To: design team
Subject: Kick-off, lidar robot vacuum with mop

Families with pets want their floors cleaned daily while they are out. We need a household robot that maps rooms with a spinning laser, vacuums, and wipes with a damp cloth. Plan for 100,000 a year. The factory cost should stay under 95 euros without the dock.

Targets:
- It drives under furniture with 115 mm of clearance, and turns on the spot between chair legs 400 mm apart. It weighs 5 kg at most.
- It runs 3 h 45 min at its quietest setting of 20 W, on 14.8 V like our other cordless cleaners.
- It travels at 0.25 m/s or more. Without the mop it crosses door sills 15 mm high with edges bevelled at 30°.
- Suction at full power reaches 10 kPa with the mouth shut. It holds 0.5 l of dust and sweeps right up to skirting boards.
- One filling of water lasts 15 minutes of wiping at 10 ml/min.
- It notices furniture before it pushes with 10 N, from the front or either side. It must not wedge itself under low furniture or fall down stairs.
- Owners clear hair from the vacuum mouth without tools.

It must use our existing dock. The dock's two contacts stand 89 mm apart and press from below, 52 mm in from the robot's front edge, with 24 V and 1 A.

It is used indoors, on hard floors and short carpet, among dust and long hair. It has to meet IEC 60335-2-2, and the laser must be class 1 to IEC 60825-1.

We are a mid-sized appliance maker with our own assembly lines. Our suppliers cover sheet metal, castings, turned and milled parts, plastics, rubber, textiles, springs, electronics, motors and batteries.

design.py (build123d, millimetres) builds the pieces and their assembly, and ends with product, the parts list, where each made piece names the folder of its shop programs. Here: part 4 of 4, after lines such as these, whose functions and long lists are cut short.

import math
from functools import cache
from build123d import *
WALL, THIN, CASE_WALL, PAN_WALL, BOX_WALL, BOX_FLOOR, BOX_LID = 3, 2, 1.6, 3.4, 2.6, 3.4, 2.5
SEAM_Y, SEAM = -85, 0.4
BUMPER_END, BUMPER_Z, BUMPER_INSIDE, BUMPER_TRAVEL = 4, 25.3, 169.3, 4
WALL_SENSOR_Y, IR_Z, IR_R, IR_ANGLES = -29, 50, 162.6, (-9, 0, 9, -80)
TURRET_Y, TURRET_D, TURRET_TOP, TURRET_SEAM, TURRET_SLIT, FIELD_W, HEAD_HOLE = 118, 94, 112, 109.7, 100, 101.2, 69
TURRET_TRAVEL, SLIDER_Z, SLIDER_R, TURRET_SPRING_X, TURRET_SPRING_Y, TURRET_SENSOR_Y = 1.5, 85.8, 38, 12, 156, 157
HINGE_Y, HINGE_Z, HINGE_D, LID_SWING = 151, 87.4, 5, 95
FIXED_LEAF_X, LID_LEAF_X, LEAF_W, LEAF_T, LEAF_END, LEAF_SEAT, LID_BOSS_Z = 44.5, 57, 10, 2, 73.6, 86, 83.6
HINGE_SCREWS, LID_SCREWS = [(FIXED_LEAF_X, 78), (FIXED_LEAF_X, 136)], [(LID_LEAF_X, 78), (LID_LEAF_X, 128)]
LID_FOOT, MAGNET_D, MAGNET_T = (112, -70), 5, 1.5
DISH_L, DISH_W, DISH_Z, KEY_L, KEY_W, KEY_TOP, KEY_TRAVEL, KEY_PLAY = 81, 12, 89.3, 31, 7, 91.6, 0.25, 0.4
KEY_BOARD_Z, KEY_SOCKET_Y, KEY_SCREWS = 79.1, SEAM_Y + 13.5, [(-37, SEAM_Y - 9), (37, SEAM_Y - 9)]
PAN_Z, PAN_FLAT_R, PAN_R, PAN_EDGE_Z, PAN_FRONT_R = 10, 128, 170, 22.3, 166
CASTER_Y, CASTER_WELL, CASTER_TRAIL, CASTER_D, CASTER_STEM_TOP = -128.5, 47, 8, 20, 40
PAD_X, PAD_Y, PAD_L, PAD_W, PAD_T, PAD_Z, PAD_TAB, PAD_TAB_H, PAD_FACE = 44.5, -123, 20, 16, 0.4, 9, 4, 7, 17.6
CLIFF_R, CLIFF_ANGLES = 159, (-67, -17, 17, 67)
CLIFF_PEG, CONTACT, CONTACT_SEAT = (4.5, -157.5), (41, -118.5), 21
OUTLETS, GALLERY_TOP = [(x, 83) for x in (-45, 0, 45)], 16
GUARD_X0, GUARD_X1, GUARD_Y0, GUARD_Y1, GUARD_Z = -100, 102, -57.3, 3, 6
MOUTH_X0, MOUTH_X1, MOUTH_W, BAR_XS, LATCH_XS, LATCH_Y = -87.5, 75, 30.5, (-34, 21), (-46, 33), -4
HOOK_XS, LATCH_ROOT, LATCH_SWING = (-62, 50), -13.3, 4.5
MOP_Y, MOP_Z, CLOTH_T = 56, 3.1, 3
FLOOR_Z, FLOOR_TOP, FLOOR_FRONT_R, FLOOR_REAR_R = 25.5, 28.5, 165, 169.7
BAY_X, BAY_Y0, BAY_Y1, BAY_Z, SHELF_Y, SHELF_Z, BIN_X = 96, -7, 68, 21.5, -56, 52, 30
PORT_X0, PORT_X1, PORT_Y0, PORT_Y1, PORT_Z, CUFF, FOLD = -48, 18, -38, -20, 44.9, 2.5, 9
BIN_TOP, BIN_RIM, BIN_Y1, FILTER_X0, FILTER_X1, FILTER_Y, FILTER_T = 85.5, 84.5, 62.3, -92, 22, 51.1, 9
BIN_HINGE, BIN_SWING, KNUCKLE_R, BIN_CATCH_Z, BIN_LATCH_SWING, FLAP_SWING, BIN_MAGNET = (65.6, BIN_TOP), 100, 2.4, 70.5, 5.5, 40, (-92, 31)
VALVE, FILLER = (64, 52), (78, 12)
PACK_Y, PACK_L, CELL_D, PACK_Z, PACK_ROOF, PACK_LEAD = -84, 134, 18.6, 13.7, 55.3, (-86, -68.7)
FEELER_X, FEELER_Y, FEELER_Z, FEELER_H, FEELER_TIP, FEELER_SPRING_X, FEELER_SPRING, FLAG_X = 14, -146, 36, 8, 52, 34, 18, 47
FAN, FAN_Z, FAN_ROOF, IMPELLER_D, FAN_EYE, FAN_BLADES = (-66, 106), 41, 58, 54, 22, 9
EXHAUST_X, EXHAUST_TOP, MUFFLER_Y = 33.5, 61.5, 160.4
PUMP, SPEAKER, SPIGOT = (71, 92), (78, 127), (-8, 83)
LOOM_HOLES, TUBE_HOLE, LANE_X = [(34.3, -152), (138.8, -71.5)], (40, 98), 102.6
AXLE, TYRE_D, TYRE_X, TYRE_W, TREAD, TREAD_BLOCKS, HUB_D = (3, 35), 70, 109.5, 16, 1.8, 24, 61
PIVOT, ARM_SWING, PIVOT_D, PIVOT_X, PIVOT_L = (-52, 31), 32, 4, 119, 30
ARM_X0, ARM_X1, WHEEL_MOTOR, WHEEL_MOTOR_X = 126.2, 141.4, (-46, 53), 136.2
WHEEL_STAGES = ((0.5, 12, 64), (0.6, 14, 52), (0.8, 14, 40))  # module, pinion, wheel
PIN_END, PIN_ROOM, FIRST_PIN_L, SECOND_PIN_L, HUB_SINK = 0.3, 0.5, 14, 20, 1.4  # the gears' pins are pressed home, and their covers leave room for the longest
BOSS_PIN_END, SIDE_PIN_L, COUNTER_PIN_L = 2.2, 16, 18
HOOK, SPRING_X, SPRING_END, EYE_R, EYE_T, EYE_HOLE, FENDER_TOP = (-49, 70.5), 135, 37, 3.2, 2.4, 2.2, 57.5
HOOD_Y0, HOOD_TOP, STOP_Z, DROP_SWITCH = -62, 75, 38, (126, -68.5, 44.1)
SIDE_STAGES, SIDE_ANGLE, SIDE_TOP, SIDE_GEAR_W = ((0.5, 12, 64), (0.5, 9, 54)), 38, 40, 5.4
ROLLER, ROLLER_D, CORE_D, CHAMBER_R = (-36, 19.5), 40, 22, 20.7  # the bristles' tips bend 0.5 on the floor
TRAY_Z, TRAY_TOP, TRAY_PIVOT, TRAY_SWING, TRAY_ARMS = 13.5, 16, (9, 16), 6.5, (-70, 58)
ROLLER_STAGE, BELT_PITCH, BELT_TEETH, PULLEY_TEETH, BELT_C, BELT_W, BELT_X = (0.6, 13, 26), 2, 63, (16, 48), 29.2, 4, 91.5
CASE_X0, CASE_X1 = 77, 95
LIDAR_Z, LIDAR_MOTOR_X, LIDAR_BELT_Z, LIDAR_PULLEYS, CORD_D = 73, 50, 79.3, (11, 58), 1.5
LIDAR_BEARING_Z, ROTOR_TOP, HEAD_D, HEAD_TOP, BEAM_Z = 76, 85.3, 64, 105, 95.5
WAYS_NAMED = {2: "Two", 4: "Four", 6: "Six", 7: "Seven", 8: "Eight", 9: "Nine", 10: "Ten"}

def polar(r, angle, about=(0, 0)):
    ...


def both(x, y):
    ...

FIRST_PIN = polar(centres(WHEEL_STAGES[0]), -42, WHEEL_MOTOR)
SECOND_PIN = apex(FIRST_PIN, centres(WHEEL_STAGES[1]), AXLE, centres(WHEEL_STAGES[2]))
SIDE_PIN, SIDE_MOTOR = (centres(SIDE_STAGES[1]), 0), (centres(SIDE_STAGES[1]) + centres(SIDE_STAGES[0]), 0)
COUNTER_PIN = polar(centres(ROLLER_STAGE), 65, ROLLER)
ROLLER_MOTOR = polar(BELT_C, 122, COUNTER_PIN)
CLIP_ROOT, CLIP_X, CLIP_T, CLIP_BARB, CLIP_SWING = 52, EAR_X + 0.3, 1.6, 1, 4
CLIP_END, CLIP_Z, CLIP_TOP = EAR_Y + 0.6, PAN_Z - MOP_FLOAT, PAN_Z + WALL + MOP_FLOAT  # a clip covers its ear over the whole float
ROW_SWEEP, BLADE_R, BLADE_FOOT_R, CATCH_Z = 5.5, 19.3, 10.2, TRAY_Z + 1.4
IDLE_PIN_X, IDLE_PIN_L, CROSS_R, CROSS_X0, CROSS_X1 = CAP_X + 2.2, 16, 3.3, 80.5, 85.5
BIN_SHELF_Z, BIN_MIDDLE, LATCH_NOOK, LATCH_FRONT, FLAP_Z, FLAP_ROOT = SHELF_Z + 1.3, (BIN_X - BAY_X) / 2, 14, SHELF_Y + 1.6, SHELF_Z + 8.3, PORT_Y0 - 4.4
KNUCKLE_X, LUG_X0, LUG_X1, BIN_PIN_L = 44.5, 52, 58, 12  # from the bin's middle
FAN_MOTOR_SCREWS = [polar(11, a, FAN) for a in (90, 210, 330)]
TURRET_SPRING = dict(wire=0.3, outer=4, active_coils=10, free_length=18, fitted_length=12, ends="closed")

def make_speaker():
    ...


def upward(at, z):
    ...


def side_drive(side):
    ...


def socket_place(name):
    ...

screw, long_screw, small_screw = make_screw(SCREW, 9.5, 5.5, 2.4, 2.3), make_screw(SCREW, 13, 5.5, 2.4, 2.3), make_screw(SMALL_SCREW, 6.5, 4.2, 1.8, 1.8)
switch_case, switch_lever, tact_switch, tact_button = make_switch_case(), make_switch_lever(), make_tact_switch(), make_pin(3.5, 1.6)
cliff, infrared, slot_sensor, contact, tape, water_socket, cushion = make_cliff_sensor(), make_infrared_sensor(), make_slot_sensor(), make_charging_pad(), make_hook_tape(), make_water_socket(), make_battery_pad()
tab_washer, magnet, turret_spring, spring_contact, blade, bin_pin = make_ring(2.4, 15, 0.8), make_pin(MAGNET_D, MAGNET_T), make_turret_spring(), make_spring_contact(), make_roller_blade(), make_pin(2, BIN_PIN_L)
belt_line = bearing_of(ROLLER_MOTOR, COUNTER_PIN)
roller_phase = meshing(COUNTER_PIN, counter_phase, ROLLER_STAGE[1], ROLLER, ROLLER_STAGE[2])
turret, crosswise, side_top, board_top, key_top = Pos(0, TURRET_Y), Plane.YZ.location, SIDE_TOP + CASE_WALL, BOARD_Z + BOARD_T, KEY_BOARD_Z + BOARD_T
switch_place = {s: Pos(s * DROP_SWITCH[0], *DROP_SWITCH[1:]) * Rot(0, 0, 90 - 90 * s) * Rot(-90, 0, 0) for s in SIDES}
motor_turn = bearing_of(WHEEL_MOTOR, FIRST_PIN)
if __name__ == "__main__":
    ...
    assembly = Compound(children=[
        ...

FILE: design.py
        *[Pos(*p, key_top) * tact_switch for p in both(KEY_L / 2, SEAM_Y)],  # Key switch
        *[Pos(*p, key_top + 2.7) * tact_button for p in both(KEY_L / 2, SEAM_Y)],  # Key switch button
        *[upward(p, KEY_BOARD_Z) * small_screw for p in KEY_SCREWS],  # Key board screw
        *[Rot(0, 0, a) * cliff for a in CLIFF_ANGLES],  # Cliff sensor
        *[Rot(0, 0, a) * Pos(0, -IR_R, IR_Z - 4) * infrared for a in IR_ANGLES],  # Infrared sensor
        *[Pos(*p, PAD_Z) * contact for p in both(PAD_X, PAD_Y)],  # Charging pad
        *[Pos(*p) * spring_contact for p in both(*CONTACT)],  # Spring contact
        Pos(*SPEAKER, FLOOR_TOP + 2) * make_speaker(),  # Speaker-1
    ])

    def made(name, material, finish, **more):
        return {name: {"folder": name.lower().replace(" ", "_"), "material": material, "finish": finish, **more}}

    def bought(names, what, finish="zinc steel", **more):
        return {name: {"bought": what, "finish": finish, **more} for name in names.split(", ")}

    def motor(name, what, grams, shaft_grams, thread, screws):
        tapped = [{"male": False, "d": thread, "pitch": {2: 0.4, 2.5: 0.45}[thread], "from": [*p, 0], "to": [*p, -3.5]} for p in screws]
        return bought(name, what, material="steel", grams=grams, threads=tapped) | bought(name + " shaft", what, "steel", material="steel", grams=shaft_grams)

    def lid_hinge(side, hand):
        what = f"torque hinge, {hand} hand, 0.3 N m, with a stop at 95 degrees and hardened steel leaves 75 x 10 x 2"
        tapped = [{"male": False, "d": 2, "pitch": 0.4, "from": [side * x, y, LEAF_SEAT], "to": [side * x, y, LEAF_SEAT + LEAF_T]} for x, y in HINGE_SCREWS]
        return bought(f"{hand.title()} hinge", what, "nickel", material="steel", grams=13.5, threads=tapped) | bought(f"{hand.title()} hinge leaf", what, "nickel", material="steel", grams=13.5)

    def copies(name, first, last=None):
        return [f"{name}-{k}" for k in range(first, (last or first) + 1)]

    def put(what, way=None, travel=40, **more):
        return {"put": what if isinstance(what, list) else [what], **({"from": list(way), "travel": travel} if way else {}), **more}

    def hinge(name, on, at, axis, **more):
        return {"name": name, "type": "hinge", "on": on, "moves": name, "at": list(at), "axis": list(axis), **more}

    def slide(name, at, axis, travel, back=0, **more):
        return {"name": name, "type": "slide", "on": "body", "moves": name, "at": list(at), "axis": list(axis), "range": [-back, travel], **more}

    def geared(follows, drive, stage, between):
        return {"follows": follows, "drive": drive, "ratio": -stage[2] / stage[1], "between": between}

    WHITE, GREY, BLACK, NATURAL = "#f4f4f4 plastic", "#dcdcde plastic", "#1c1c1e plastic", "#ece8dc plastic"
    POM, X, Y, UP, DOWN = "acetal (POM)", (1, 0, 0), (0, 1, 0), (0, 0, 1), (0, 0, -1)
    HANDS = [(-1, 1, "left"), (1, 2, "right")]
    pieces = {}
    for entry in (
        made("Chassis", "PC-ABS V0", GREY), made("Bottom cover", "PC-ABS V0", GREY), made("Top shell", "PC-ABS", WHITE), made("Lid", "PC-ABS", WHITE), made("Front panel", "PC-ABS", WHITE),
        made("Key", "PC", WHITE), made("Turret base", "PC-ABS", WHITE), made("Turret frame", "PC-ABS", WHITE), made("Turret cap", "PC-ABS", WHITE),
        made("Bumper", "PC-ABS", WHITE), made("Window", "PC", "#050505 plastic"), made("Bumper strip", "PC-ABS", WHITE), made("Bumper arm", POM, BLACK), made("Bumper spring", "spring steel", "steel"),
        made("Left arm", "PA6-GF30", BLACK), made("Right arm", "PA6-GF30", BLACK), made("Left arm cover", "PA6-GF30", BLACK), made("Right arm cover", "PA6-GF30", BLACK),
        made("Left wheel hood", "PC-ABS", BLACK), made("Right wheel hood", "PC-ABS", BLACK), made("Motor pinion", "PA6", BLACK),
        made("Wheel first gear", POM, NATURAL), made("Wheel second gear", "PA6", NATURAL), made("Wheel output gear", POM, NATURAL),
        made("Wheel hub", "PC-ABS", BLACK), made("Tyre", "TPE", "black rubber"), made("Wheel spring", "spring steel", "steel"),
        made("Caster fork", POM, BLACK), made("Caster roller", "PA6", BLACK),
        made("Side gear case", "PC-ABS", GREY), made("Side gear cover", "PC-ABS", GREY), made("Side middle gear", POM, NATURAL), made("Side output gear", "PA6", NATURAL), made("Side brush", "PA6", WHITE),
        made("Roller tray", "PC-ABS", GREY), made("Roller core", "PC-ABS", "#2c3c8c plastic"), made("Roller plug", "PC-ABS", "#2c3c8c plastic"), made("Bearing cap", "PA6", GREY),
        made("Roller gear case", "PA6-GF30", BLACK), made("Belt cover", "PA6-GF30", BLACK), made("Roller gear", POM, NATURAL), made("Counter pulley", "PA6", NATURAL), made("Motor pulley", POM, BLACK),
        made("Roller guard", "PC-ABS", "#e4e4e8 plastic"), made("Guard lip", "TPE", "#3a3a3c plastic"), made("Skid pad", "felt", "#101010 felt"), made("Bellows", "silicone", "black rubber"),
        made("Dust bin", "PC", "clear"), made("Bin lid", "PC", "clear"), made("Bin gasket", "foam", "black foam"), made("Filter gasket", "foam", "black foam"), made("Duct gasket", "foam", "black foam"), made("Muffler", "foam", "dark grey foam"),
        made("Battery pad", "foam", "black foam"), made("Mop cushion", "foam", "dark grey foam"), made("Bin lid gasket", "foam", "black foam"), made("Bin flap", "silicone", "black rubber"),
        made("Turret slider", "PC-ABS", WHITE), made("Turret spring", "spring steel", "steel"), made("Roller blade", "TPE", "#2c3c8c plastic"), made("Exhaust duct", "PC-ABS", BLACK),
        made("Fan plate", "PBT-GF30", BLACK), made("Fan scroll", "PBT-GF30", BLACK), made("Impeller", "PBT-GF30", BLACK), made("Impeller shroud", "PBT-GF30", BLACK),
        made("Water tank", "PC", "clear"), made("Tank lid", "PC", "clear"), made("Tank plug", "silicone", "#4a90c0 plastic"), made("Gallery lid", "PC-ABS", GREY),
        made("Mop plate", "PC-ABS", "#8a949c plastic"), made("Mop cloth", "felt", "#62a8c8 felt"),
        made("Lidar base", "PC-ABS", BLACK), made("Lidar rotor", "PC-ABS", BLACK), made("Lidar hood", "PC-ABS", WHITE), made("Lidar pulley", POM, BLACK),
        made("Main board", "FR4", "green"), made("Key board", "FR4", "green"), made("Charging pad", "brass C260", "nickel"),
        bought("Shell screw, Cover screw, Hub screw, Hood screw, Caster screw, Pump screw", "TAPPING 2.9x9.5"), bought("Side drive screw", "TAPPING 2.9x13"),
        bought("Strip screw, Tab screw, Arm screw, Deck screw, Gearbox screw, Brush screw, Case screw, Belt cover screw, Lidar screw, Head screw, Board screw, Key board screw", "TAPPING 2.2x6.5"),
        bought("Lid screw, Fan screw, Switch screw, Sensor screw, Turret sensor screw", "TAPPING 2.2x6.5"),
        bought("Wheel motor screw, Side motor screw, Fan motor screw, Lidar motor screw, Hinge screw", "ISO7045 M2x4"), bought("Roller motor screw", "ISO7045 M2.5x5"),  # with a locking patch
        *[lid_hinge(s, hand) for s, _, hand in HANDS],
        bought("Arm washer, Caster washer, Switch washer", "ISO7089 M3"), bought("Fan washer", "large washer ISO 7093 M3, 9 x 0.8", material="steel", grams=0.35),
        bought("Tab washer", "fender washer 2.4 x 15 x 0.8", material="steel", grams=1.1), bought("Bin pin", f"ISO2338 2x{BIN_PIN_L}", "stainless steel"), bought("Idle pin", f"half-knurled axle pin 3 x {IDLE_PIN_L}, hardened", "steel", material="steel", grams=0.9),
        bought("Idle bush", "sintered bronze bush 3 x 6 x 6", "bronze", material="sintered bronze", grams=0.85),
        bought("Impeller bush", "knurled brass moulding insert 5 x 7, D-bore 3", "brass", material="brass", grams=0.7),
        bought("Lid magnet", f"neodymium disc magnet {MAGNET_D} x {MAGNET_T}, 2.5 N a pair", "nickel", material="NdFeB", grams=0.22),
        bought("Bin magnet", "neodymium block magnet 10 x 5 x 2, epoxy coated", BLACK, material="NdFeB", grams=0.75), bought("Bin sensor", "potted Hall sensor, 3 mT, 3.3 V", BLACK, material="pbt", grams=0.6),
        bought("Spring contact", "spring-loaded contact pin 3 x 23 with knurled barrel, stroke 3, 1.2 N, 3 A", "gold", material="brass", grams=1),
        bought("First pin", f"ISO2338 2x{FIRST_PIN_L}", "steel"), bought("Second pin", f"ISO2338 2x{SECOND_PIN_L}", "steel"), bought("Side pin", f"ISO2338 2x{SIDE_PIN_L}", "steel"),
        bought("Counter pin", f"ISO2338 3x{COUNTER_PIN_L}", "steel"), bought("Pivot pin", "ISO2338 4x30", "steel"), bought("Caster pin", "ISO2338 2.5x22", "steel"),
        bought("Axle bush", "sintered bronze bush 8 x 12 x 8", "bronze", material="sintered bronze", grams=3.4),
        bought("Roller bearing inner, Roller bearing outer", "sealed ball bearing 6700-2RS, 10 x 15 x 4", "steel", material="steel", grams=0.8), bought("Lidar bearing inner, Lidar bearing outer", "BEARING 6804", "steel"),
        motor("Wheel motor", "brushed DC motor 370, 12 V 8 W, 6000 rpm, stall 0.025 N m 2 A, with Hall encoder", 58, 2.5, 2, [(0, -8.5), (0, 8.5)]),
        motor("Side motor", "brushed DC motor 370, 12 V 3 W, 5600 rpm, stall 0.018 N m 1 A", 52, 0.25, 2, [(0, -8.5), (0, 8.5)]),
        motor("Roller motor", "brushed DC motor 385, 12 V 15 W, 9500 rpm, stall 0.05 N m 4.3 A", 76, 0.7, 2.5, [(0, -8), (0, 8)]),
        motor("Lidar motor", "brushed DC motor 300, 6 V 0.5 W, 5000 rpm, stall 0.0032 N m", 22, 0.3, 2, [(0, -8.5), (0, 8.5)]),
        motor("Fan motor", "brushless fan motor with driver, 14.4 V 55 W, up to 48000 rpm, 52 x 13", 140, 0.9, 2, [(x - FAN[0], FAN[1] - y) for x, y in FAN_MOTOR_SCREWS]),
        bought("Timing belt", "timing belt round-tooth 2 mm, 4 wide, endless, 126 long, 63 teeth", "black rubber", material="rubber", grams=0.7, flexible=True),
        bought("Round belt", "round drive belt 1.5 mm, endless, 209 long", "black rubber", material="rubber", grams=0.45, flexible=True),
        bought("Drop switch", "wheel-drop lever microswitch 12.8 x 5.8, 30 V 0.1 A", BLACK, material="pbt", grams=0.55),
        bought("Drop switch lever", "wheel-drop lever microswitch 12.8 x 5.8, 30 V 0.1 A", "stainless steel", material="stainless steel 301", grams=0.1),
        bought("Key switch", "SMD tact key switch 6 mm, 32 V 50 mA", BLACK, material="pa6", grams=0.25),
        bought("Key switch button", "SMD tact key switch 6 mm, 32 V 50 mA", GREY, material="pom", grams=0.03),
        *[bought(f"{word}-way plug", f"JST PH side-entry header with keyed plug, {ways} ways, 2 A a pin", NATURAL, material="pa6", grams=0.2 * ways) for ways, word in WAYS_NAMED.items()],
        bought("Battery plug", "JST XH side-entry header with keyed plug, 6 ways, 3 A a pin", NATURAL, material="pa6", grams=1.8),
        bought("Battery", "lithium-ion pack of 8 cells 18650, 4S2P, 14.8 V 6000 mAh, with protection board, thermistor and keyed socket", "#2f6fb4 plastic", material="lithium-ion cells", grams=420),
        bought("Cliff sensor", "reflective infrared cliff sensor with window, sender resistor and a lead with a 4-way plug, 3.3 V 20 mA", "#0c0c0c plastic", material="PC", grams=3),
        bought("Infrared sensor", "infrared sender and receiver module with sender resistor, 3.3 V 20 mA", "#0c0c0c plastic", material="PC", grams=1.5),
        bought("Bumper sensor, Turret sensor", "slotted photo-interrupter with mounting ear and sender resistor, 5.4 gap, 3.3 V 10 mA", BLACK, material="PC", grams=1),
        bought("Range finder", "laser triangulation module, 785 nm, class 1, with line sensor, 5 V 1 W", "#0c0c0c plastic", material="PC", grams=32),
        bought("Fixed coil", "power coil with optical data link and index sensor, fixed half, 5 V 1.5 W", "copper", material="copper", grams=5),
        bought("Turning coil", "power coil with optical data link, turning half, 5 V 1.5 W", "copper", material="copper", grams=3),
        bought("Speaker", "film-cone voice speaker 28 mm, 8 ohm 1 W", BLACK, material="steel", grams=6),
        bought("Pump", "micro peristaltic water pump with motor, 5 V 1 W, 10 ml/min", BLACK, material="pom", grams=42),
        bought("Tank valve", "self-closing silicone tank outlet valve, 12 mm", GREY, material="silicone", grams=1), bought("Water socket", "silicone socket grommet for a 5 mm spigot, with elbow barb", GREY, material="silicone", grams=0.8),
        bought("Filter", "pleated EPA filter cartridge 121 x 60 x 9", WHITE, material="paper", grams=26), bought("Fan mount", "rubber washer 4.6 x 9 x 2.5", "black rubber", material="rubber", grams=0.1),
        bought("Felt seal", "felt washer 3.1 x 11 x 1.2", "grey felt", material="felt", grams=0.03), bought("Hook tape", "hook-and-loop tape 50 x 16, both halves", GREY, material="fabric", grams=0.6),
        bought("Bristle tuft", "bundle of nylon bristles 0.2 mm, 62 long", WHITE, material="nylon bristles", grams=0.5, flexible=True),
        bought("Bristle row", "strip of tufted nylon bristles 0.15 mm, 158 long", "#202022 plastic", material="nylon bristles", grams=2, flexible=True),
    ):
        pieces |= entry

    bodies = {
        # the guard, the roller, the filter, the tank's plug and the cloth come off by hand, though listed in their bodies
        "body": [], "lid": ["Lid-1", "Left hinge leaf-1", "Right hinge leaf-1", *copies("Lid screw", 1, 4), *copies("Lid magnet", 1, 2)], "turret": ["Turret frame-1", "Turret cap-1", "Turret slider-1"],
        "bumper": ["Bumper-1", "Window-1", "Bumper strip-1", *copies("Strip screw", 1, 9)],
        "caster": ["Caster fork-1", "Caster pin-1", "Caster washer-1", "Caster screw-1"], "caster roller": ["Caster roller-1"],
        "roller float": ["Roller tray-1", "Bearing cap-1", "Idle bush-1", "Felt seal-1", "Roller gear case-1", "Belt cover-1", "Roller bearing outer-1", "Counter pin-1", "Timing belt-1", "Roller motor-1", *copies("Roller motor screw", 1, 2),
                         *copies("Case screw", 1, 2), *copies("Belt cover screw", 1, 3), "Roller guard-1", "Guard lip-1", *copies("Skid pad", 1, 2)],
        "roller": ["Roller core-1", *copies("Bristle row", 1, 2), *copies("Roller blade", 1, 2), "Idle pin-1", "Roller plug-1", "Roller gear-1", "Roller bearing inner-1"], "countershaft": ["Counter pulley-1"], "roller rotor": ["Roller motor shaft-1", "Motor pulley-1"],
        "lidar": ["Lidar rotor-1", "Lidar hood-1", "Range finder-1", "Lidar bearing outer-1", "Turning coil-1", *copies("Head screw", 1, 2)], "lidar rotor": ["Lidar motor shaft-1", "Lidar pulley-1"],
        "fan": ["Fan motor shaft-1", "Impeller-1", "Impeller shroud-1", "Impeller bush-1"], "bin lid": ["Bin lid-1", "Bin lid gasket-1"],
        "bin": ["Dust bin-1", "Filter-1", "Filter gasket-1", "Bin gasket-1", "Bin flap-1", "Bin magnet-1", *copies("Bin pin", 1, 2)], "tank": ["Water tank-1", "Tank lid-1", "Tank plug-1", "Tank valve-1"],
        "mop": ["Mop plate-1", "Mop cloth-1", *copies("Hook tape", 1, 3), *copies("Mop cushion", 1, 2)]}
    joints = [
        hinge("lid", "body", (0, HINGE_Y, HINGE_Z), (-1, 0, 0), range=[0, LID_SWING], holds_by=["Right hinge-1", "Right hinge leaf-1"]),  # the left hinge holds as much
        slide("bumper", (0, -BUMPER_INSIDE, IR_Z), Y, BUMPER_TRAVEL),  # a knock off centre also turns it a little, and one from the side shifts it sideways
        slide("turret", (0, TURRET_Y, SLIDER_Z), Y, TURRET_TRAVEL),
        hinge("bin lid", "bin", (BIN_MIDDLE, *BIN_HINGE), (-1, 0, 0), range=[0, BIN_SWING], holds_by="hand", after={"lid": LID_SWING, "bin": 69, "bin latch": BIN_LATCH_SWING}),
        hinge("caster", "body", (0, CASTER_Y, FLOOR_Z), UP), hinge("caster roller", "caster", (0, CASTER_Y + CASTER_TRAIL, CASTER_D / 2), X),
        hinge("roller float", "body", (0, *TRAY_PIVOT), (-1, 0, 0), range=[0, TRAY_SWING], holds_by="load"),
        hinge("roller", "roller float", (0, *ROLLER), X), hinge("countershaft", "roller float", (BELT_X, *COUNTER_PIN), X), hinge("roller rotor", "roller float", (CASE_X0, *ROLLER_MOTOR), X),
        hinge("lidar", "body", (0, TURRET_Y, LIDAR_BELT_Z), UP), hinge("lidar rotor", "body", (LIDAR_MOTOR_X, TURRET_Y, LIDAR_Z), UP), hinge("fan", "body", (*FAN, FAN_ROOF), DOWN),
        slide("bin", (-33, 20, BAY_Z), UP, 69, comes_out=True, holds_by="hand", after={"lid": LID_SWING}), slide("tank", (*VALVE, BAY_Z), UP, 71, comes_out=True, holds_by="hand", after={"lid": LID_SWING}), slide("mop", (0, 110, MOP_Z), Y, 120, comes_out=True, after={"left clip": CLIP_SWING, "right clip": CLIP_SWING})]
    stops = [{"joint": j, "at": at, "between": between} for j, at, between in (
        ("lid", 0, ["Lid-1", "Top shell-1"]), ("lid", LID_SWING, ["Right hinge leaf-1", "Right hinge-1"]), ("bumper", 0, ["Bumper strip-1", "Chassis-1"]), ("bumper", BUMPER_TRAVEL, ["Bumper-1", "Chassis-1"]),
        ("roller float", 0, ["Roller tray-1", "Bottom cover-1"]), ("roller float", TRAY_SWING, ["Roller tray-1", "Chassis-1"]),
        *[("turret", at, ["Turret frame-1", "Turret base-1"]) for at in (0, TURRET_TRAVEL)], ("bin lid", BIN_SWING, ["Bin lid-1", "Dust bin-1"]),
        ("bin", 0, ["Dust bin-1", "Chassis-1"]), ("tank", 0, ["Water tank-1", "Chassis-1"]), ("mop", 0, ["Mop plate-1", "Bottom cover-1"]))]
    couples = [
        geared("countershaft", "roller", ROLLER_STAGE, ["Counter pulley-1", "Roller gear-1"]),
        {"follows": "roller rotor", "drive": "countershaft", "between": ["Motor pulley-1", "Counter pulley-1"], "belt": "Timing belt-1"},
        {"follows": "lidar rotor", "drive": "lidar", "between": ["Lidar pulley-1", "Lidar rotor-1"], "belt": "Round belt-1"}]
    drives = [
        {"joint": "roller", "by": ["Roller motor-1", "Roller motor shaft-1"], "rated": 0.05, "peak": 0.11, "speed": 7600},
        {"joint": "lidar", "by": ["Lidar motor-1", "Lidar motor shaft-1"], "rated": 0.003, "peak": 0.008, "speed": 1980},
        {"joint": "fan", "by": ["Fan motor-1", "Fan motor shaft-1"], "rated": 0.009, "peak": 0.018, "speed": 288000}]  # about 7 l/s at half this speed and the rated torque; about 12 kPa at full speed, with the mouth shut
    joins = [
        ["Window-1", "Bumper-1", "weld"], ["Turret frame-1", "Turret slider-1", "weld"], ["Turret cap-1", "Turret frame-1", "weld"], ["Caster pin-1", "Caster fork-1", "press"],
        ["Bristle row-1", "Roller core-1", "glue"], ["Bristle row-2", "Roller core-1", "glue"],
        ["Roller plug-1", "Roller core-1", "weld"], ["Roller bearing outer-1", "Roller gear case-1", "glue"],
        ["Roller bearing inner-1", "Roller gear-1", "press"], ["Counter pin-1", "Roller gear case-1", "press"], ["Motor pulley-1", "Roller motor shaft-1", "press"], ["Felt seal-1", "Bearing cap-1", "glue"],
        ["Guard lip-1", "Roller guard-1", "snap"], ["Roller guard-1", "Roller tray-1", "snap"], ["Bellows-1", "Chassis-1", "snap"], ["Filter gasket-1", "Filter-1", "glue"], ["Bin gasket-1", "Dust bin-1", "glue"], ["Duct gasket-1", "Chassis-1", "glue"],
        ["Bin lid gasket-1", "Bin lid-1", "glue"], ["Bin flap-1", "Dust bin-1", "press"], ["Bin magnet-1", "Dust bin-1", "glue"], ["Bin sensor-1", "Chassis-1", "glue"],
        ["Idle pin-1", "Roller core-1", "press"], ["Idle bush-1", "Bearing cap-1", "press"], ["Impeller-1", "Impeller bush-1", "overmould"], ["Impeller shroud-1", "Impeller-1", "weld"],
        ["Impeller bush-1", "Fan motor shaft-1", "press"], ["Muffler-1", "Chassis-1", "glue"], ["Tank lid-1", "Water tank-1", "weld"], ["Tank plug-1", "Tank lid-1", "press"], ["Tank valve-1", "Water tank-1", "press"],
        *[[c, "Chassis-1", "press"] for c in copies("Water socket", 1, 2)], ["Gallery lid-1", "Bottom cover-1", "weld"], ["Speaker-1", "Chassis-1", "glue"],
        ["Lidar bearing inner-1", "Lidar base-1", "glue"], ["Lidar bearing outer-1", "Lidar rotor-1", "glue"], ["Fixed coil-1", "Lidar base-1", "glue"], ["Turning coil-1", "Lidar rotor-1", "glue"],
        ["Range finder-1", "Lidar rotor-1", "glue"], ["Lidar pulley-1", "Lidar motor shaft-1", "press"], ["Seven-way plug-2", "Key board-1", "solder"],
        *[[tape, other, how] for tape in copies("Hook tape", 1, 3) for other, how in (("Mop plate-1", "glue"), ("Mop cloth-1", "sew"))],  # its two halves peel apart
        *[[c, "Chassis-1", "glue"] for c in copies("Cliff sensor", 1, 4) + copies("Infrared sensor", 1, 4)]]
    plugs = ["Battery plug-1", *copies("Two-way plug", 1, 3), "Four-way plug-1", *copies("Six-way plug", 1, 2), "Seven-way plug-1", *copies("Eight-way plug", 1, 2), "Nine-way plug-1", *copies("Ten-way plug", 1, 2)]
    joins += [[c, "Main board-1", "solder"] for c in plugs]
    limbs = [{"name": f"{hand} clip", "of": "Mop plate-1", "box": [[min(s * 122, s * 126), CLIP_ROOT, CLIP_Z - 0.5], [max(s * 122, s * 126), CLIP_END + 0.4, CLIP_TOP + 1]],
              "at": [s * (CLIP_X + CLIP_T / 2), CLIP_ROOT, CLIP_Z], "axis": [0, 0, -s], "range": [0, CLIP_SWING]} for s, _, hand in HANDS]
    limbs += [{"name": f"{hand} latch", "of": "Roller guard-1", "box": [[x - 2.2, LATCH_ROOT + 0.3, GUARD_Z], [x + 2.2, LATCH_Y + 4.5, CATCH_Z + 2]],
               "at": [x + s * 0.7, LATCH_ROOT + 0.3, TRAY_Z - 4], "axis": [0, 0, s], "range": [0, LATCH_SWING]} for (s, _, hand), x in zip(HANDS, LATCH_XS)]
    limbs += [{"name": "bin latch", "of": "Bin lid-1", "box": [[BIN_MIDDLE - 7.5, LATCH_FRONT - 1, BIN_CATCH_Z - 7], [BIN_MIDDLE + 7.5, LATCH_FRONT + 2.2, BIN_TOP - 0.1]],
               "at": [BIN_MIDDLE, LATCH_FRONT + 1, BIN_TOP - 0.1], "axis": X, "range": [0, BIN_LATCH_SWING]},
              {"name": "bin flap", "of": "Bin flap-1", "box": [[PORT_X0 - 2, PORT_Y0 - 2.5, FLAP_Z - 0.1], [PORT_X1 + 2, PORT_Y1 + 2, FLAP_Z + 1]],
               "at": [(PORT_X0 + PORT_X1) / 2, PORT_Y0 - 2.5, FLAP_Z + 0.3], "axis": X, "range": [0, FLAP_SWING]}]
    followers, springs, bends, order = [], [], [["Bellows-1", "Roller tray-1"]], [put("Chassis-1")]

    for s, k, hand in HANDS:
        arm, cover, hood = f"{hand.title()} arm-1", f"{hand.title()} arm cover-1", f"{hand.title()} wheel hood-1"
        pins, tufts, out, inward = [f"First pin-{k}", f"Second pin-{k}"], copies("Bristle tuft", 3 * k - 2, 3 * k), (s, 0, 0), (-s, 0, 0)
        motor_fixing, box_fixing, side_fixing = copies("Wheel motor screw", 2 * k - 1, 2 * k), copies("Gearbox screw", 3 * k - 2, 3 * k), copies("Side motor screw", 2 * k - 1, 2 * k)
        side_at = lambda p: tuple((side_drive(s) * Pos(*p, SIDE_TOP)).position)
        bodies |= {
            f"{hand} arm": [arm, cover, f"Wheel motor-{k}", f"Axle bush-{k}", *pins, *motor_fixing, *box_fixing],
            f"{hand} wheel": [f"Wheel output gear-{k}", f"Wheel hub-{k}", f"Tyre-{k}", f"Hub screw-{k}"],
            f"{hand} second gear": [f"Wheel second gear-{k}"], f"{hand} first gear": [f"Wheel first gear-{k}"], f"{hand} wheel rotor": [f"Wheel motor shaft-{k}", f"Motor pinion-{k}"],
            f"{hand} drop switch": [f"Drop switch lever-{k}"], f"{hand} brush": [f"Side brush-{k}", f"Side output gear-{k}", f"Brush screw-{k}", *tufts],
            f"{hand} brush gear": [f"Side middle gear-{k}"], f"{hand} brush rotor": [f"Side motor shaft-{k}", f"Motor pinion-{k + 2}"],
            f"{hand} bumper arm": [f"Bumper arm-{k}"], f"{hand} key": [f"Key-{k}"], f"{hand} key switch": [f"Key switch button-{k}"]}
        joints += [
            hinge(f"{hand} arm", "body", (s * SPRING_X, *PIVOT), (-1, 0, 0), range=[0, ARM_SWING], holds_by="load", lifted=True), hinge(f"{hand} wheel", f"{hand} arm", (s * (TYRE_X + TYRE_W / 2), *AXLE), X),
            *[hinge(f"{hand} {name}", f"{hand} arm", (s * SPRING_X, *at), X) for name, at in (("second gear", SECOND_PIN), ("first gear", FIRST_PIN), ("wheel rotor", WHEEL_MOTOR))],
            hinge(f"{hand} drop switch", "body", tuple((switch_place[s] * Pos(-5.4, 5.3)).position), (0, -s, 0), range=[0, 10.5]),
            *[hinge(f"{hand} {name}", "body", side_at(at), (0, 0, -s)) for name, at in (("brush", (0, 0)), ("brush gear", SIDE_PIN), ("brush rotor", SIDE_MOTOR))],
            hinge(f"{hand} bumper arm", "body", (s * FEELER_X, FEELER_Y, FEELER_Z), (0, 0, s), range=[0, 7]),
            slide(f"{hand} key", (s * KEY_L / 2, SEAM_Y, KEY_TOP), DOWN, KEY_TRAVEL, KEY_PLAY, holds_by="hand"), slide(f"{hand} key switch", (s * KEY_L / 2, SEAM_Y, key_top + 4.3), DOWN, KEY_TRAVEL)]
        stops += [{"joint": f"{hand} arm", "at": at, "between": [arm, hood]} for at in (0, ARM_SWING)] + [{"joint": f"{hand} key", "at": -KEY_PLAY, "between": [f"Key-{k}", "Front panel-1"]}]
        couples += [
            geared(f"{hand} second gear", f"{hand} wheel", WHEEL_STAGES[2], [f"Wheel second gear-{k}", f"Wheel output gear-{k}"]),
            geared(f"{hand} first gear", f"{hand} second gear", WHEEL_STAGES[1], [f"Wheel first gear-{k}", f"Wheel second gear-{k}"]),
            geared(f"{hand} wheel rotor", f"{hand} first gear", WHEEL_STAGES[0], [f"Motor pinion-{k}", f"Wheel first gear-{k}"]),
            geared(f"{hand} brush gear", f"{hand} brush", SIDE_STAGES[1], [f"Side middle gear-{k}", f"Side output gear-{k}"]),
            geared(f"{hand} brush rotor", f"{hand} brush gear", SIDE_STAGES[0], [f"Motor pinion-{k + 2}", f"Side middle gear-{k}"])]
        followers += [{"joint": f"{hand} {name}", "between": between, "toward": -1} for name, between in (
            ("drop switch", [f"Drop switch lever-{k}", arm]), ("bumper arm", [f"Bumper arm-{k}", "Bumper-1"]), ("key switch", [f"Key switch button-{k}", f"Key-{k}"]))]
        drives += [{"joint": f"{hand} wheel", "by": [f"Wheel motor-{k}", f"Wheel motor shaft-{k}"], "rated": 0.18, "peak": 0.6, "speed": 500},
                   {"joint": f"{hand} brush", "by": [f"Side motor-{k}", f"Side motor shaft-{k}"], "rated": 0.04, "peak": 0.1, "speed": 930}]
        springs += [{"copy": f"Wheel spring-{k}", "from": [f"{hand} arm", [s * SPRING_X, *HOOK]], "to": ["body", [s * SPRING_X, SPRING_END, HOOK[1]]]},
                    {"copy": f"Bumper spring-{k}", "from": [f"{hand} bumper arm", [s * FEELER_SPRING_X, FEELER_Y + 2, FEELER_Z]], "to": ["body", [s * FEELER_SPRING_X, FEELER_Y + 2 + FEELER_SPRING, FEELER_Z]]},
                    {"copy": f"Turret spring-{k}", "from": ["turret", [s * TURRET_SPRING_X, TURRET_SPRING_Y, SLIDER_Z]], "to": ["body", [s * TURRET_SPRING_X, TURRET_SPRING_Y + TURRET_SPRING["fitted_length"], SLIDER_Z]]}]
        bends += [[c, other] for c in tufts for other in ("Roller guard-1", "Roller core-1", *copies("Bristle row", 1, 2), *copies("Roller blade", 1, 2), "Guard lip-1", f"Skid pad-{k}")]
        joins += [[c, arm, "press"] for c in (*pins, f"Axle bush-{k}")] + [[c, f"Side brush-{k}", "overmould"] for c in tufts] + [
            [f"Motor pinion-{k}", f"Wheel motor shaft-{k}", "press"], [f"Motor pinion-{k + 2}", f"Side motor shaft-{k}", "press"], [f"Tyre-{k}", f"Wheel hub-{k}", "overmould"], [f"Spring contact-{k}", "Chassis-1", "press"],
            [f"Side pin-{k}", f"Side gear case-{k}", "press"], [f"Key switch-{k}", "Key board-1", "solder"], [f"Bin pin-{k}", "Dust bin-1", "glue"], [f"Roller blade-{k}", "Roller core-1", "glue"],
            [f"Lid magnet-{k}", "Lid-1", "glue"], [f"Lid magnet-{k + 2}", "Top shell-1", "glue"], [f"Mop cushion-{k}", "Mop plate-1", "glue"],
            [f"Skid pad-{k}", "Roller guard-1", "glue"], [f"Charging pad-{k}", "Bottom cover-1", "glue"], [f"Battery pad-{k}", "Chassis-1", "glue"]]
        order += [
            {"group": f"{hand} wheel", "steps": [put(f"Wheel hub-{k}"), put(f"Tyre-{k}", in_place="poured")]},  # the tyre is moulded over the hub
            {"group": f"{hand} drive", "steps": [
                put(arm), put(f"Axle bush-{k}", out, 25), put(pins, out, 20), put([f"Wheel motor-{k}", f"Wheel motor shaft-{k}"], inward, 35), put(motor_fixing, out, 10), put(f"Motor pinion-{k}", out, 10),
                put(f"Wheel output gear-{k}", out, 32), put(f"Wheel second gear-{k}", out, 18), put(f"Wheel first gear-{k}", out, 12), put(cover, out, 10), put(box_fixing, out, 12),
                put(f"@{hand} wheel", inward, 20), put(f"Hub screw-{k}", inward, 15)]},
            put(f"@{hand} drive", UP, 90), put(f"Pivot pin-{k}", out, 45), put(hood, UP, 55), put(copies("Hood screw", 3 * k - 2, 3 * k), UP, 60),
            put([f"Drop switch-{k}", f"Drop switch lever-{k}"], UP, 45), put(f"Switch washer-{k}", UP, 35), put(f"Switch screw-{k}", UP, 40), put(f"Wheel spring-{k}", UP, 15),
            {"group": f"{hand} side motor", "steps": [put(f"Side gear cover-{k}"), put([f"Side motor-{k}", f"Side motor shaft-{k}"], UP, 15), put(side_fixing, DOWN, 12), put(f"Motor pinion-{k + 2}", DOWN, 12)]},
            {"group": f"{hand} side drive", "steps": [put(f"Side gear case-{k}"), put(f"Side pin-{k}", UP, 15), put(f"Side output gear-{k}", UP, 30), put(f"Side middle gear-{k}", UP, 15), put(f"@{hand} side motor", UP, 15)]},
            put(f"@{hand} side drive", UP, 70), put(copies("Side drive screw", 2 * k - 1, 2 * k), UP, 50),
            put(f"Bumper sensor-{k}", UP, 50), put(f"Sensor screw-{k}", UP, 50), put(f"Bumper arm-{k}", UP, 50), put(f"Arm washer-{k}", UP, 40), put(f"Arm screw-{k}", UP, 45), put(f"Bumper spring-{k}", UP, 45),
            {"group": f"{hand} brush", "steps": [put(f"Side brush-{k}"), *[put(c, in_place="poured") for c in tufts]]}]  # the tufts lie in the mould before the hub is shot

    order += [
        {"group": "caster", "steps": [put("Caster roller-1"), put("Caster pin-1", X, 25), put("Caster fork-1", UP, 20)]},
        put("@caster", DOWN, 45), put("Caster washer-1", UP, 40), put("Caster screw-1", UP, 50), put(copies("Infrared sensor", 1, 4), UP, 35), put(["Speaker-1", "Muffler-1", "Duct gasket-1", "Pump-1", "Bin sensor-1"], UP, 55),
        put(copies("Cliff sensor", 1, 4) + copies("Spring contact", 1, 2), DOWN, 25),

        put(copies("Pump screw", 1, 2), UP, 60), put("Water socket-1", DOWN, 15), put("Water socket-2", UP, 55), put(copies("Fan mount", 1, 3), UP, 45), put("Fan plate-1", UP, 45),
        {"group": "impeller", "steps": [put("Impeller-1"), put("Impeller bush-1", UP, 10), put("Impeller shroud-1", DOWN, 10)]},  # the bush lies in the mould before the wheel is shot
        {"group": "fan", "steps": [put("Fan scroll-1"), put(["Fan motor-1", "Fan motor shaft-1"], UP, 20), put(copies("Fan motor screw", 1, 3), DOWN, 20), put("@impeller", DOWN, 20)]},
        put("@fan", UP, 45), put(copies("Fan mount", 4, 6), UP, 35), put(copies("Fan washer", 1, 3), UP, 35), put(copies("Fan screw", 1, 3), UP, 50), put("Exhaust duct-1", UP, 55),
        {"group": "head", "steps": [put("Lidar rotor-1"), put(["Lidar bearing outer-1", "Lidar bearing inner-1"], DOWN, 12), put("Turning coil-1", DOWN, 12), put("Range finder-1", UP, 22),
                                    put("Lidar hood-1", UP, 30), put(copies("Head screw", 1, 2), UP, 12)]},
        {"group": "lidar", "steps": [put("Lidar base-1"), put("Fixed coil-1", UP, 12), put(["Lidar motor-1", "Lidar motor shaft-1"], DOWN, 15), put(copies("Lidar motor screw", 1, 2), UP, 12),
                                     put("Lidar pulley-1", UP, 12), put("@head", UP, 15), put("Round belt-1", in_place="wound")]},  # the endless belt is stretched over the head
        put("@lidar", UP, 35), put(copies("Lidar screw", 1, 4), UP, 45), put("Turret sensor-1", UP, 35), put("Turret sensor screw-1", UP, 35),
        {"group": "roller drive", "steps": [put("Roller gear case-1"), put(["Roller bearing outer-1", "Roller bearing inner-1"], X, 22), put("Counter pin-1", X, 22), put("Roller gear-1", X, 22),
                                            put(["Roller motor-1", "Roller motor shaft-1"], (-1, 0, 0), 22), put(copies("Roller motor screw", 1, 2), X, 25)]},
        {"group": "roller module", "steps": [put("Roller tray-1"), put("@roller drive", X, 50), put(copies("Case screw", 1, 2), X, 30), put("Counter pulley-1", X, 18), put("Motor pulley-1", X, 12),
                                             put("Timing belt-1", in_place="wound"), put("Belt cover-1", X, 10), put(copies("Belt cover screw", 1, 3), X, 12)]},  # the endless belt goes on with the motor slackened
        put("@roller module", DOWN, 75), put("Bellows-1", UP, 50),
        # every lead is plugged into the main board before the top goes on; the battery's waits under the floor, and the bottom cover has none
        {"group": "main board", "steps": [put("Main board-1"), put(plugs, UP, 10)]}, put("@main board", UP, 25), put(copies("Board screw", 1, 4), UP, 25),
        {"group": "filter", "steps": [put("Filter-1"), put("Filter gasket-1", in_place="wound")]},  # the ring is stretched into its groove
        {"group": "bin lid", "steps": [put("Bin lid-1"), put("Bin lid gasket-1", DOWN, 25)]},
        {"group": "bin", "steps": [put("Dust bin-1"), put("Bin gasket-1", Y, 10), put(["Bin magnet-1", "Bin flap-1"], UP, 70), put("@filter", UP, 70),
                                   put("@bin lid", turn={"at": [BIN_MIDDLE, *BIN_HINGE], "axis": [-1, 0, 0], "angle": 30}, path=[[0, 0, 25]]),
                                   *[put(f"Bin pin-{k}", (s, 0, 0), 20) for s, k, _ in HANDS]]}, put("@bin", UP, 75),
        {"group": "tank", "steps": [put("Water tank-1"), put("Tank valve-1", DOWN, 15), put("Tank lid-1", UP, 12), put("Tank plug-1", UP, 15)]}, put("@tank", UP, 75),
        {"group": "key board", "steps": [put("Key board-1"), put("Seven-way plug-2", UP, 10), *[put([f"Key switch-{k}", f"Key switch button-{k}"], UP, 10) for k in (1, 2)]]},
        {"group": "panel", "steps": [put("Front panel-1"), put(copies("Key", 1, 2), DOWN, 15), put("@key board", DOWN, 10), put(copies("Key board screw", 1, 2), DOWN, 12)]},
        {"group": "lid", "steps": [put("Lid-1"), put(copies("Lid magnet", 1, 2), DOWN, 10)]},
        {"group": "top", "steps": [put("Top shell-1"), put(["Turret slider-1", *copies("Lid magnet", 3, 4)], UP, 15), put("@panel", UP, 18), *[put([f"{hand.title()} hinge-1", f"{hand.title()} hinge leaf-1"], UP, 15) for _, _, hand in HANDS],
                                   put(copies("Hinge screw", 1, 4), DOWN, 70), put("Turret base-1", UP, 75), put(copies("Deck screw", 1, 7), DOWN, 70), put("@lid", UP, 12), put(copies("Lid screw", 1, 4), DOWN, 70),
                                   put("Turret frame-1", UP, 10), put("Turret cap-1", UP, 10), put(copies("Turret spring", 1, 2), DOWN, 70)]},
        put("@top", UP, 90), put(copies("Shell screw", 1, 6), DOWN, 70),
        {"group": "bumper", "steps": [put("Bumper-1"), put("Window-1", (0, -1, 0), 175)]},
        put("@bumper", (0, -1, 0), 180), put("Bumper strip-1", DOWN, 30), put(copies("Strip screw", 1, 9), DOWN, 35), put(copies("Tab washer", 1, 2), DOWN, 25), put(copies("Tab screw", 1, 2), DOWN, 30),
        {"group": "bearing cap", "steps": [put("Bearing cap-1"), put("Idle bush-1", X, 10), put("Felt seal-1", X, 10)]},
        {"group": "roller", "steps": [put("Roller core-1"), put("Roller plug-1", X, 12), put("Idle pin-1", (-1, 0, 0), 12),
                                      *[put(c, tuple((Rot(roller_phase + a, 0, 0) * Pos(*UP)).position), 15) for c, a in zip(copies("Roller blade", 1, 2) + copies("Bristle row", 1, 2), (0, 180, 90, 270))],
                                      put("@bearing cap", (-1, 0, 0), 12)]},
        put(copies("Battery pad", 1, 2), DOWN, 55), put("Battery-1", DOWN, 55),
        {"group": "bottom", "steps": [put("Bottom cover-1"), put("Gallery lid-1", UP, 15), put(copies("Charging pad", 1, 2), DOWN, 20)]},
        put("@bottom", DOWN, 40), put(copies("Cover screw", 1, 5), DOWN, 35),
        {"group": "guard", "steps": [put("Roller guard-1"), put(["Guard lip-1", *copies("Skid pad", 1, 2)], DOWN, 10)]},
        put("@roller", turn={"at": [(CROSS_X0 + CROSS_X1) / 2, *ROLLER], "axis": [0, -1, 0], "angle": 8}, path=[[-9.2, 0, -1.3], [0, 0, -40]]),
        put("@guard", turn={"at": [0, GUARD_Y0 - 1, TRAY_TOP], "axis": [-1, 0, 0], "angle": 6}, path=[[0, 2, 0], [0, 0, -20]]),
        put("@left brush", DOWN, 22), put("@right brush", DOWN, 22), put(copies("Brush screw", 1, 2), DOWN, 22),
        {"group": "mop", "steps": [put("Mop plate-1"), put(copies("Hook tape", 1, 3), DOWN, 10), put("Mop cloth-1", DOWN, 10), put(copies("Mop cushion", 1, 2), UP, 15)]}, put("@mop", Y, 130)]

    RED, BLUE, YELLOW = (("#c0281e plastic", "black rubber"), ("#2850b0 plastic", "black rubber"), ("#d8b020 plastic", "black rubber"))
    TAIL_Z, TUBE_Z, LOOP_X, LOOP_Z = 73.8, PAN_Z + 6, 36.2, 45

    def lead(width, cores, start, *corners, on="body", ends_on=None):
        """Cores that run side by side from corner to corner, and round each at 3.3 times their width."""
        points, d = [Vector(p) for p in (start, *corners)], width / len(cores)
        ways = [(b - a).normalized() for a, b in zip(points, points[1:])]
        side = Vector(X) if abs(ways[0].Z) > 0.9 else ways[0].cross(Vector(UP)).normalized()
        stations = [(on, points[0], ways[0], side)]
        for corner, come, go in zip(points[1:], ways, ways[1:]):
            turn = come.get_angle(go)
            reach = 3.3 * width * math.tan(math.radians(turn) / 2)
            stations.append((on, corner - come * reach, come, side))
            side = side.rotate(Axis((0, 0, 0), come.cross(go)), turn)
            stations.append((on, corner + go * reach, go, side))
        stations.append((ends_on or on, points[-1], ways[-1], side))
        return [{"d": d, "finish": finish, "through": [[body, [round(v, 2) for v in p + side * (k * d + (d - width) / 2)], [round(v, 3) for v in way]] for body, p, way, side in stations]}
                for k, finish in enumerate(cores)]

    def plug(name, across=0, out=0):
        return tuple((socket_place(name) * Pos(2.5 + out, across, 2.25)).position)

    def from_plug(name, across, out, width, cores, *corners, **more):
        return lead(width, cores, plug(name, across), plug(name, across, out), *corners, **more)

    def to_the_rear(name, across, width, cores, x, z, *corners):
        """Along the bay's front wall, then between the bay and a wheel hood."""
        first = plug(name, across, 9.3 - (x - LANE_X) * (x > 0))
        return lead(width, cores, plug(name, across), first, (first[0] + math.copysign(15, x), first[1], z), (x, first[1], z), (x, BAY_Y1 + 12, z), *corners)

    # Rails. VBAT, 14.8 V (12 to 16.8), 6 A peak: from the pack's protection board by J1 (two pins a pole), the fuse F1, the main switch (a P-MOSFET) and a shunt; the controller reads the shunt, and slows the fan to stay under 6 A.
    #   The right key or the dock closes the main switch, and the controller holds it; a long press, a flat pack, or the watchdog's reset opens it, which cuts the drives and all else.
    #   CHG, 24 V 1 A: from the charging pads by the spring contacts, J11 and J12 to the charger, which starts by itself and feeds VBAT, so that a robot with a dead pack wakes on the dock; the controller can only stop it.
    #   +5V, 1.5 A: step-down from VBAT, also for the Linux module that maps and plans. +3V3, 0.6 A: regulator from +5V.
    # Wheel motors (limited to 1.35 A): an H-bridge each, J7 and J8, with the encoder's and the drop switch's inputs; the controller stops all drives when a wheel drops, and speeds up by 0.5 m/s2 at most, which keeps the caster down.
    # Roller motor (limited to 2 A): H-bridge, a shunt by which the controller stops it after a second's jam, and a self-resetting fuse, J6.
    # Side motors (1 A stalled): a low-side MOSFET and a self-resetting fuse each, J9 and J10. The 12 V motors run on PWM.
    # Fan (3.8 A, its own driver): VBAT, PWM and tacho by J2 (two pins a pole). Fan and roller run only while the bin's sensor (J7) finds the bin.
    # Lidar: switched +5V and serial data for the coils, and a low-side MOSFET for its motor, J4. Pump: low-side MOSFET, J5. Speaker: amplifier, J5. Keys: J3.
    # Cliff, bumper, turret and wall sensors: +3V3, an input each, and the senders' common return through a MOSFET, J7, J8, J11 and J12. Dock and obstacle sensors: the same, J13.
    # Each lead has a core for every pin that it uses, but is drawn with two at most, and the two hoses without their bores
    cables = [
        *from_plug("J1", 0, 11, 2.6, RED, (*PACK_LEAD, plug("J1")[2]), (*PACK_LEAD, PACK_Z + 5.5), (-PACK_L / 2 - 6, PACK_Y + 12, PACK_Z + 6.5)),
        *to_the_rear("J2", 0, 2.6, RED, -LANE_X, 71.5, (FAN[0] - 26, FAN[1], TAIL_Z - 1), (FAN[0] - 17.6, FAN[1], TAIL_Z - 1)),
        *from_plug("J3", 0, 5, 1.4, YELLOW, (-78, -68.5, plug("J3")[2]), (-78, -63.5, key_top + 2.4), (0, -63.5, key_top + 2.4), (0, KEY_SOCKET_Y + 2.5, key_top + 2.4)),  # a loop, to plug in with the top lifted
        *from_plug("J7", -8.5, 8, 1.2, YELLOW, (-LANE_X, -76, 68.5), (-LANE_X, BIN_MAGNET[1], 68.5), (-LANE_X, BIN_MAGNET[1], FLOOR_TOP + 9)),
        *from_plug("J8", 7, 8, 1.2, BLUE, (LANE_X, -76, 74.4), (LANE_X, BAY_Y1 + 12, 74.4), (90, 120, 77), (60, 147, 77), (30, 160, 79), (18, TURRET_SENSOR_Y, 79), (5.5, TURRET_SENSOR_Y, 79)),
        *to_the_rear("J4", 5, 2, YELLOW, LANE_X + 1.2, 72, (40, 100, 55), (0, TURRET_Y, 55), (0, TURRET_Y, LIDAR_Z + THIN)),
        *to_the_rear("J4", 0, 1.6, RED, LANE_X - 1.1, 72, (72, 108, 67), (72, TURRET_Y, 59), (LIDAR_MOTOR_X + 8.4, TURRET_Y, 59)),
        *to_the_rear("J5", -2, 1.6, BLUE, LANE_X + 1.2, 69, (96, 110, 62), (SPEAKER[0] + 3, SPEAKER[1] - 10, 52), (SPEAKER[0] + 3, SPEAKER[1] - 10, FLOOR_TOP + 5)),
        *to_the_rear("J5", 2, 1.6, BLUE, LANE_X - 1.1, 69, (LANE_X - 1.1, PUMP[1], 60), (LANE_X - 1.1, PUMP[1], FLOOR_TOP + 20)),
        *from_plug("J6", 0, 2.5, 2, RED, (LOOP_X, -64, 62), (LOOP_X, -57, LOOP_Z), (LOOP_X, -39.5, LOOP_Z),  # a loop behind the motor lets the tray float
                   (LOOP_X, *polar(6.4, belt_line + 180, ROLLER_MOTOR)), ends_on="roller float"),
        *from_plug("J13", 0, IR_R - 150.5, 1.4, BLUE, (0, -IR_R, IR_Z + 4)),
        *from_plug("J7", -6, 6, 1.4, BLUE, (-100, -84, 72.5), (-143, -75, 72.5), (*polar(IR_R, IR_ANGLES[3] - 82), 72.5), (*polar(IR_R, IR_ANGLES[3] - 90), 72.5), (*polar(IR_R, IR_ANGLES[3] - 90), IR_Z + 4)),
        *lead(2.4, RED, (0, TURRET_Y, ROTOR_TOP - 6), (0, TURRET_Y, ROTOR_TOP), on="lidar"),
        *lead(3, ["clear"], (VALVE[0], VALVE[1] + 10, TUBE_Z), (VALVE[0], TUBE_HOLE[1], TUBE_Z), (*TUBE_HOLE, TUBE_Z), (*TUBE_HOLE, FLOOR_TOP + 13.5), (PUMP[0] - 14, PUMP[1] + 6, FLOOR_TOP + 13.5)),
        *lead(3, ["clear"], (PUMP[0] - 14, PUMP[1] - 6, FLOOR_TOP + 13.5), (PUMP[0] - 21, PUMP[1] - 6, FLOOR_TOP + 13.5), (38, 78.5, FLOOR_TOP + 13.5), (22, 78.5, FLOOR_Z + 9), (SPIGOT[0] + 18, SPIGOT[1], FLOOR_Z + 5.5),
              (SPIGOT[0] + 10, SPIGOT[1], FLOOR_Z + 5.5))]
    for s, k, hand in HANDS:
        wheel, side, front = (f"J{n + k}" for n in (6, 8, 10))
        tail, terminal = polar(12.2, motor_turn + 180, WHEEL_MOTOR), (side_drive(s) * Pos(SIDE_MOTOR[0] - 8.4, 0)).position
        front_hole, side_hole, contact_at = ((s * x, y) for x, y in (*LOOM_HOLES, CONTACT))
        beside = polar(IR_R, s * IR_ANGLES[2] - 90)
        cables += [
            *from_plug(wheel, -3 * s, 22, 2.6, RED, (s * 112, -96, 64), (s * 112, -78, 64), (s * LANE_X, -68, 64), (s * LANE_X, *tail), ends_on=f"{hand} arm"),
            *from_plug(wheel, 1 * s, 14, 1.4, BLUE, (s * 90, -80, 60), (s * DROP_SWITCH[0], DROP_SWITCH[1] - 4, 60), (s * DROP_SWITCH[0], DROP_SWITCH[1], DROP_SWITCH[2] + 5)),
            *from_plug(wheel, 3.5 * s, 10, 1.4, YELLOW, (s * 90, -78, 57), (s * 132, -78, 57), (*side_hole, 50), (*side_hole, PAN_EDGE_Z - 0.1)),
            *from_plug(side, 0, 14, 2, RED, (s * 98, -101, TAIL_Z), (s * 96, -116, TAIL_Z), (terminal.X, terminal.Y, TAIL_Z)),
            *from_plug(front, -5 * s, 6, 1.4, YELLOW, (s * 54.5, -146, 50), (*front_hole, 47), (*front_hole, PAN_EDGE_Z - 0.1)),
            *from_plug(front, 0, 8, 1.4, BLUE, (s * 57.5, FEELER_Y + 15, 52), (s * (FLAG_X + 4.2), FEELER_Y + 15, 48), (s * (FLAG_X + 4.2), FEELER_Y + 15, FLOOR_TOP + 10.5)),
            *from_plug(front, 5 * s, 6, 1.4, [RED[k - 1]], (s * 54, -126, 54), (*contact_at, 48), (*contact_at, FLOOR_TOP + 4)),
            *from_plug("J13", 4 * s, 5.5, 1.4, BLUE, (s * 14, -157, plug("J13")[2]), (*beside, plug("J13")[2]), (*beside, IR_Z + 4))]

    product = {
        "name": "Lidar robot vacuum with mop", "yearly": 100000, "pieces": pieces, "bodies": bodies, "joins": joins, "joints": joints, "stops": stops, "couples": couples, "followers": followers, "limbs": limbs,
        "drives": drives, "springs": springs, "bends": bends, "cables": cables, "order": order,
        "rolls": {"along": [0, -1, 0], "wheels": [["left wheel", "Tyre-1"], ["right wheel", "Tyre-2"], ["caster roller", "Caster roller-1"]]},
        "tools": [{"on": "Dust bin-1", "at": [-33, 20, 45], "payload_kg": 0.35}],
        "show": [
            {"move": {"roll": 260, "lidar": 1080, "fan": 2880, "roller": 1440, "left brush": 720, "right brush": 720}, "seconds": 2.5, "steady": True},
            {"move": {"bumper": BUMPER_TRAVEL, "lidar": 1200, "left brush": 780, "right brush": 780}, "seconds": 0.3, "steady": True},
            {"move": {"roll": 120, "bumper": 0, "caster": 180, "roller float": 5, "lidar": 1800, "fan": 4320, "roller": 2160, "left brush": 1080, "right brush": 1080}, "seconds": 1.4, "steady": True},
            {"move": {"lid": LID_SWING, "roller float": 0}, "seconds": 1}, {"move": {"bin": 69, "tank": 40}, "seconds": 0.7},
            {"move": {"bin latch": BIN_LATCH_SWING}, "seconds": 0.2}, {"move": {"bin lid": 80}, "seconds": 0.6}],
        "spec": {"size": [None, None, TURRET_TOP], "grams": 4600, "volts": 14.8, "watts": 20, "run_hours": 3.75, "flows": [
            {"of": "air", "in": [(PORT_X0 + PORT_X1) / 2, (PORT_Y0 + PORT_Y1) / 2, PORT_Z - 1], "out": [0, MUFFLER_Y - 12, FAN_Z + 4], "open": {"bin flap": FLAP_SWING}},
            {"of": "water", "in": [*VALVE, BAY_Z + 8], "out": [VALVE[0], VALVE[1] + 9, TUBE_Z]},
            {"of": "water", "in": [SPIGOT[0] + 9, SPIGOT[1], FLOOR_Z + 5.5], "out": [*OUTLETS[1], PAN_Z + 1]}]}}
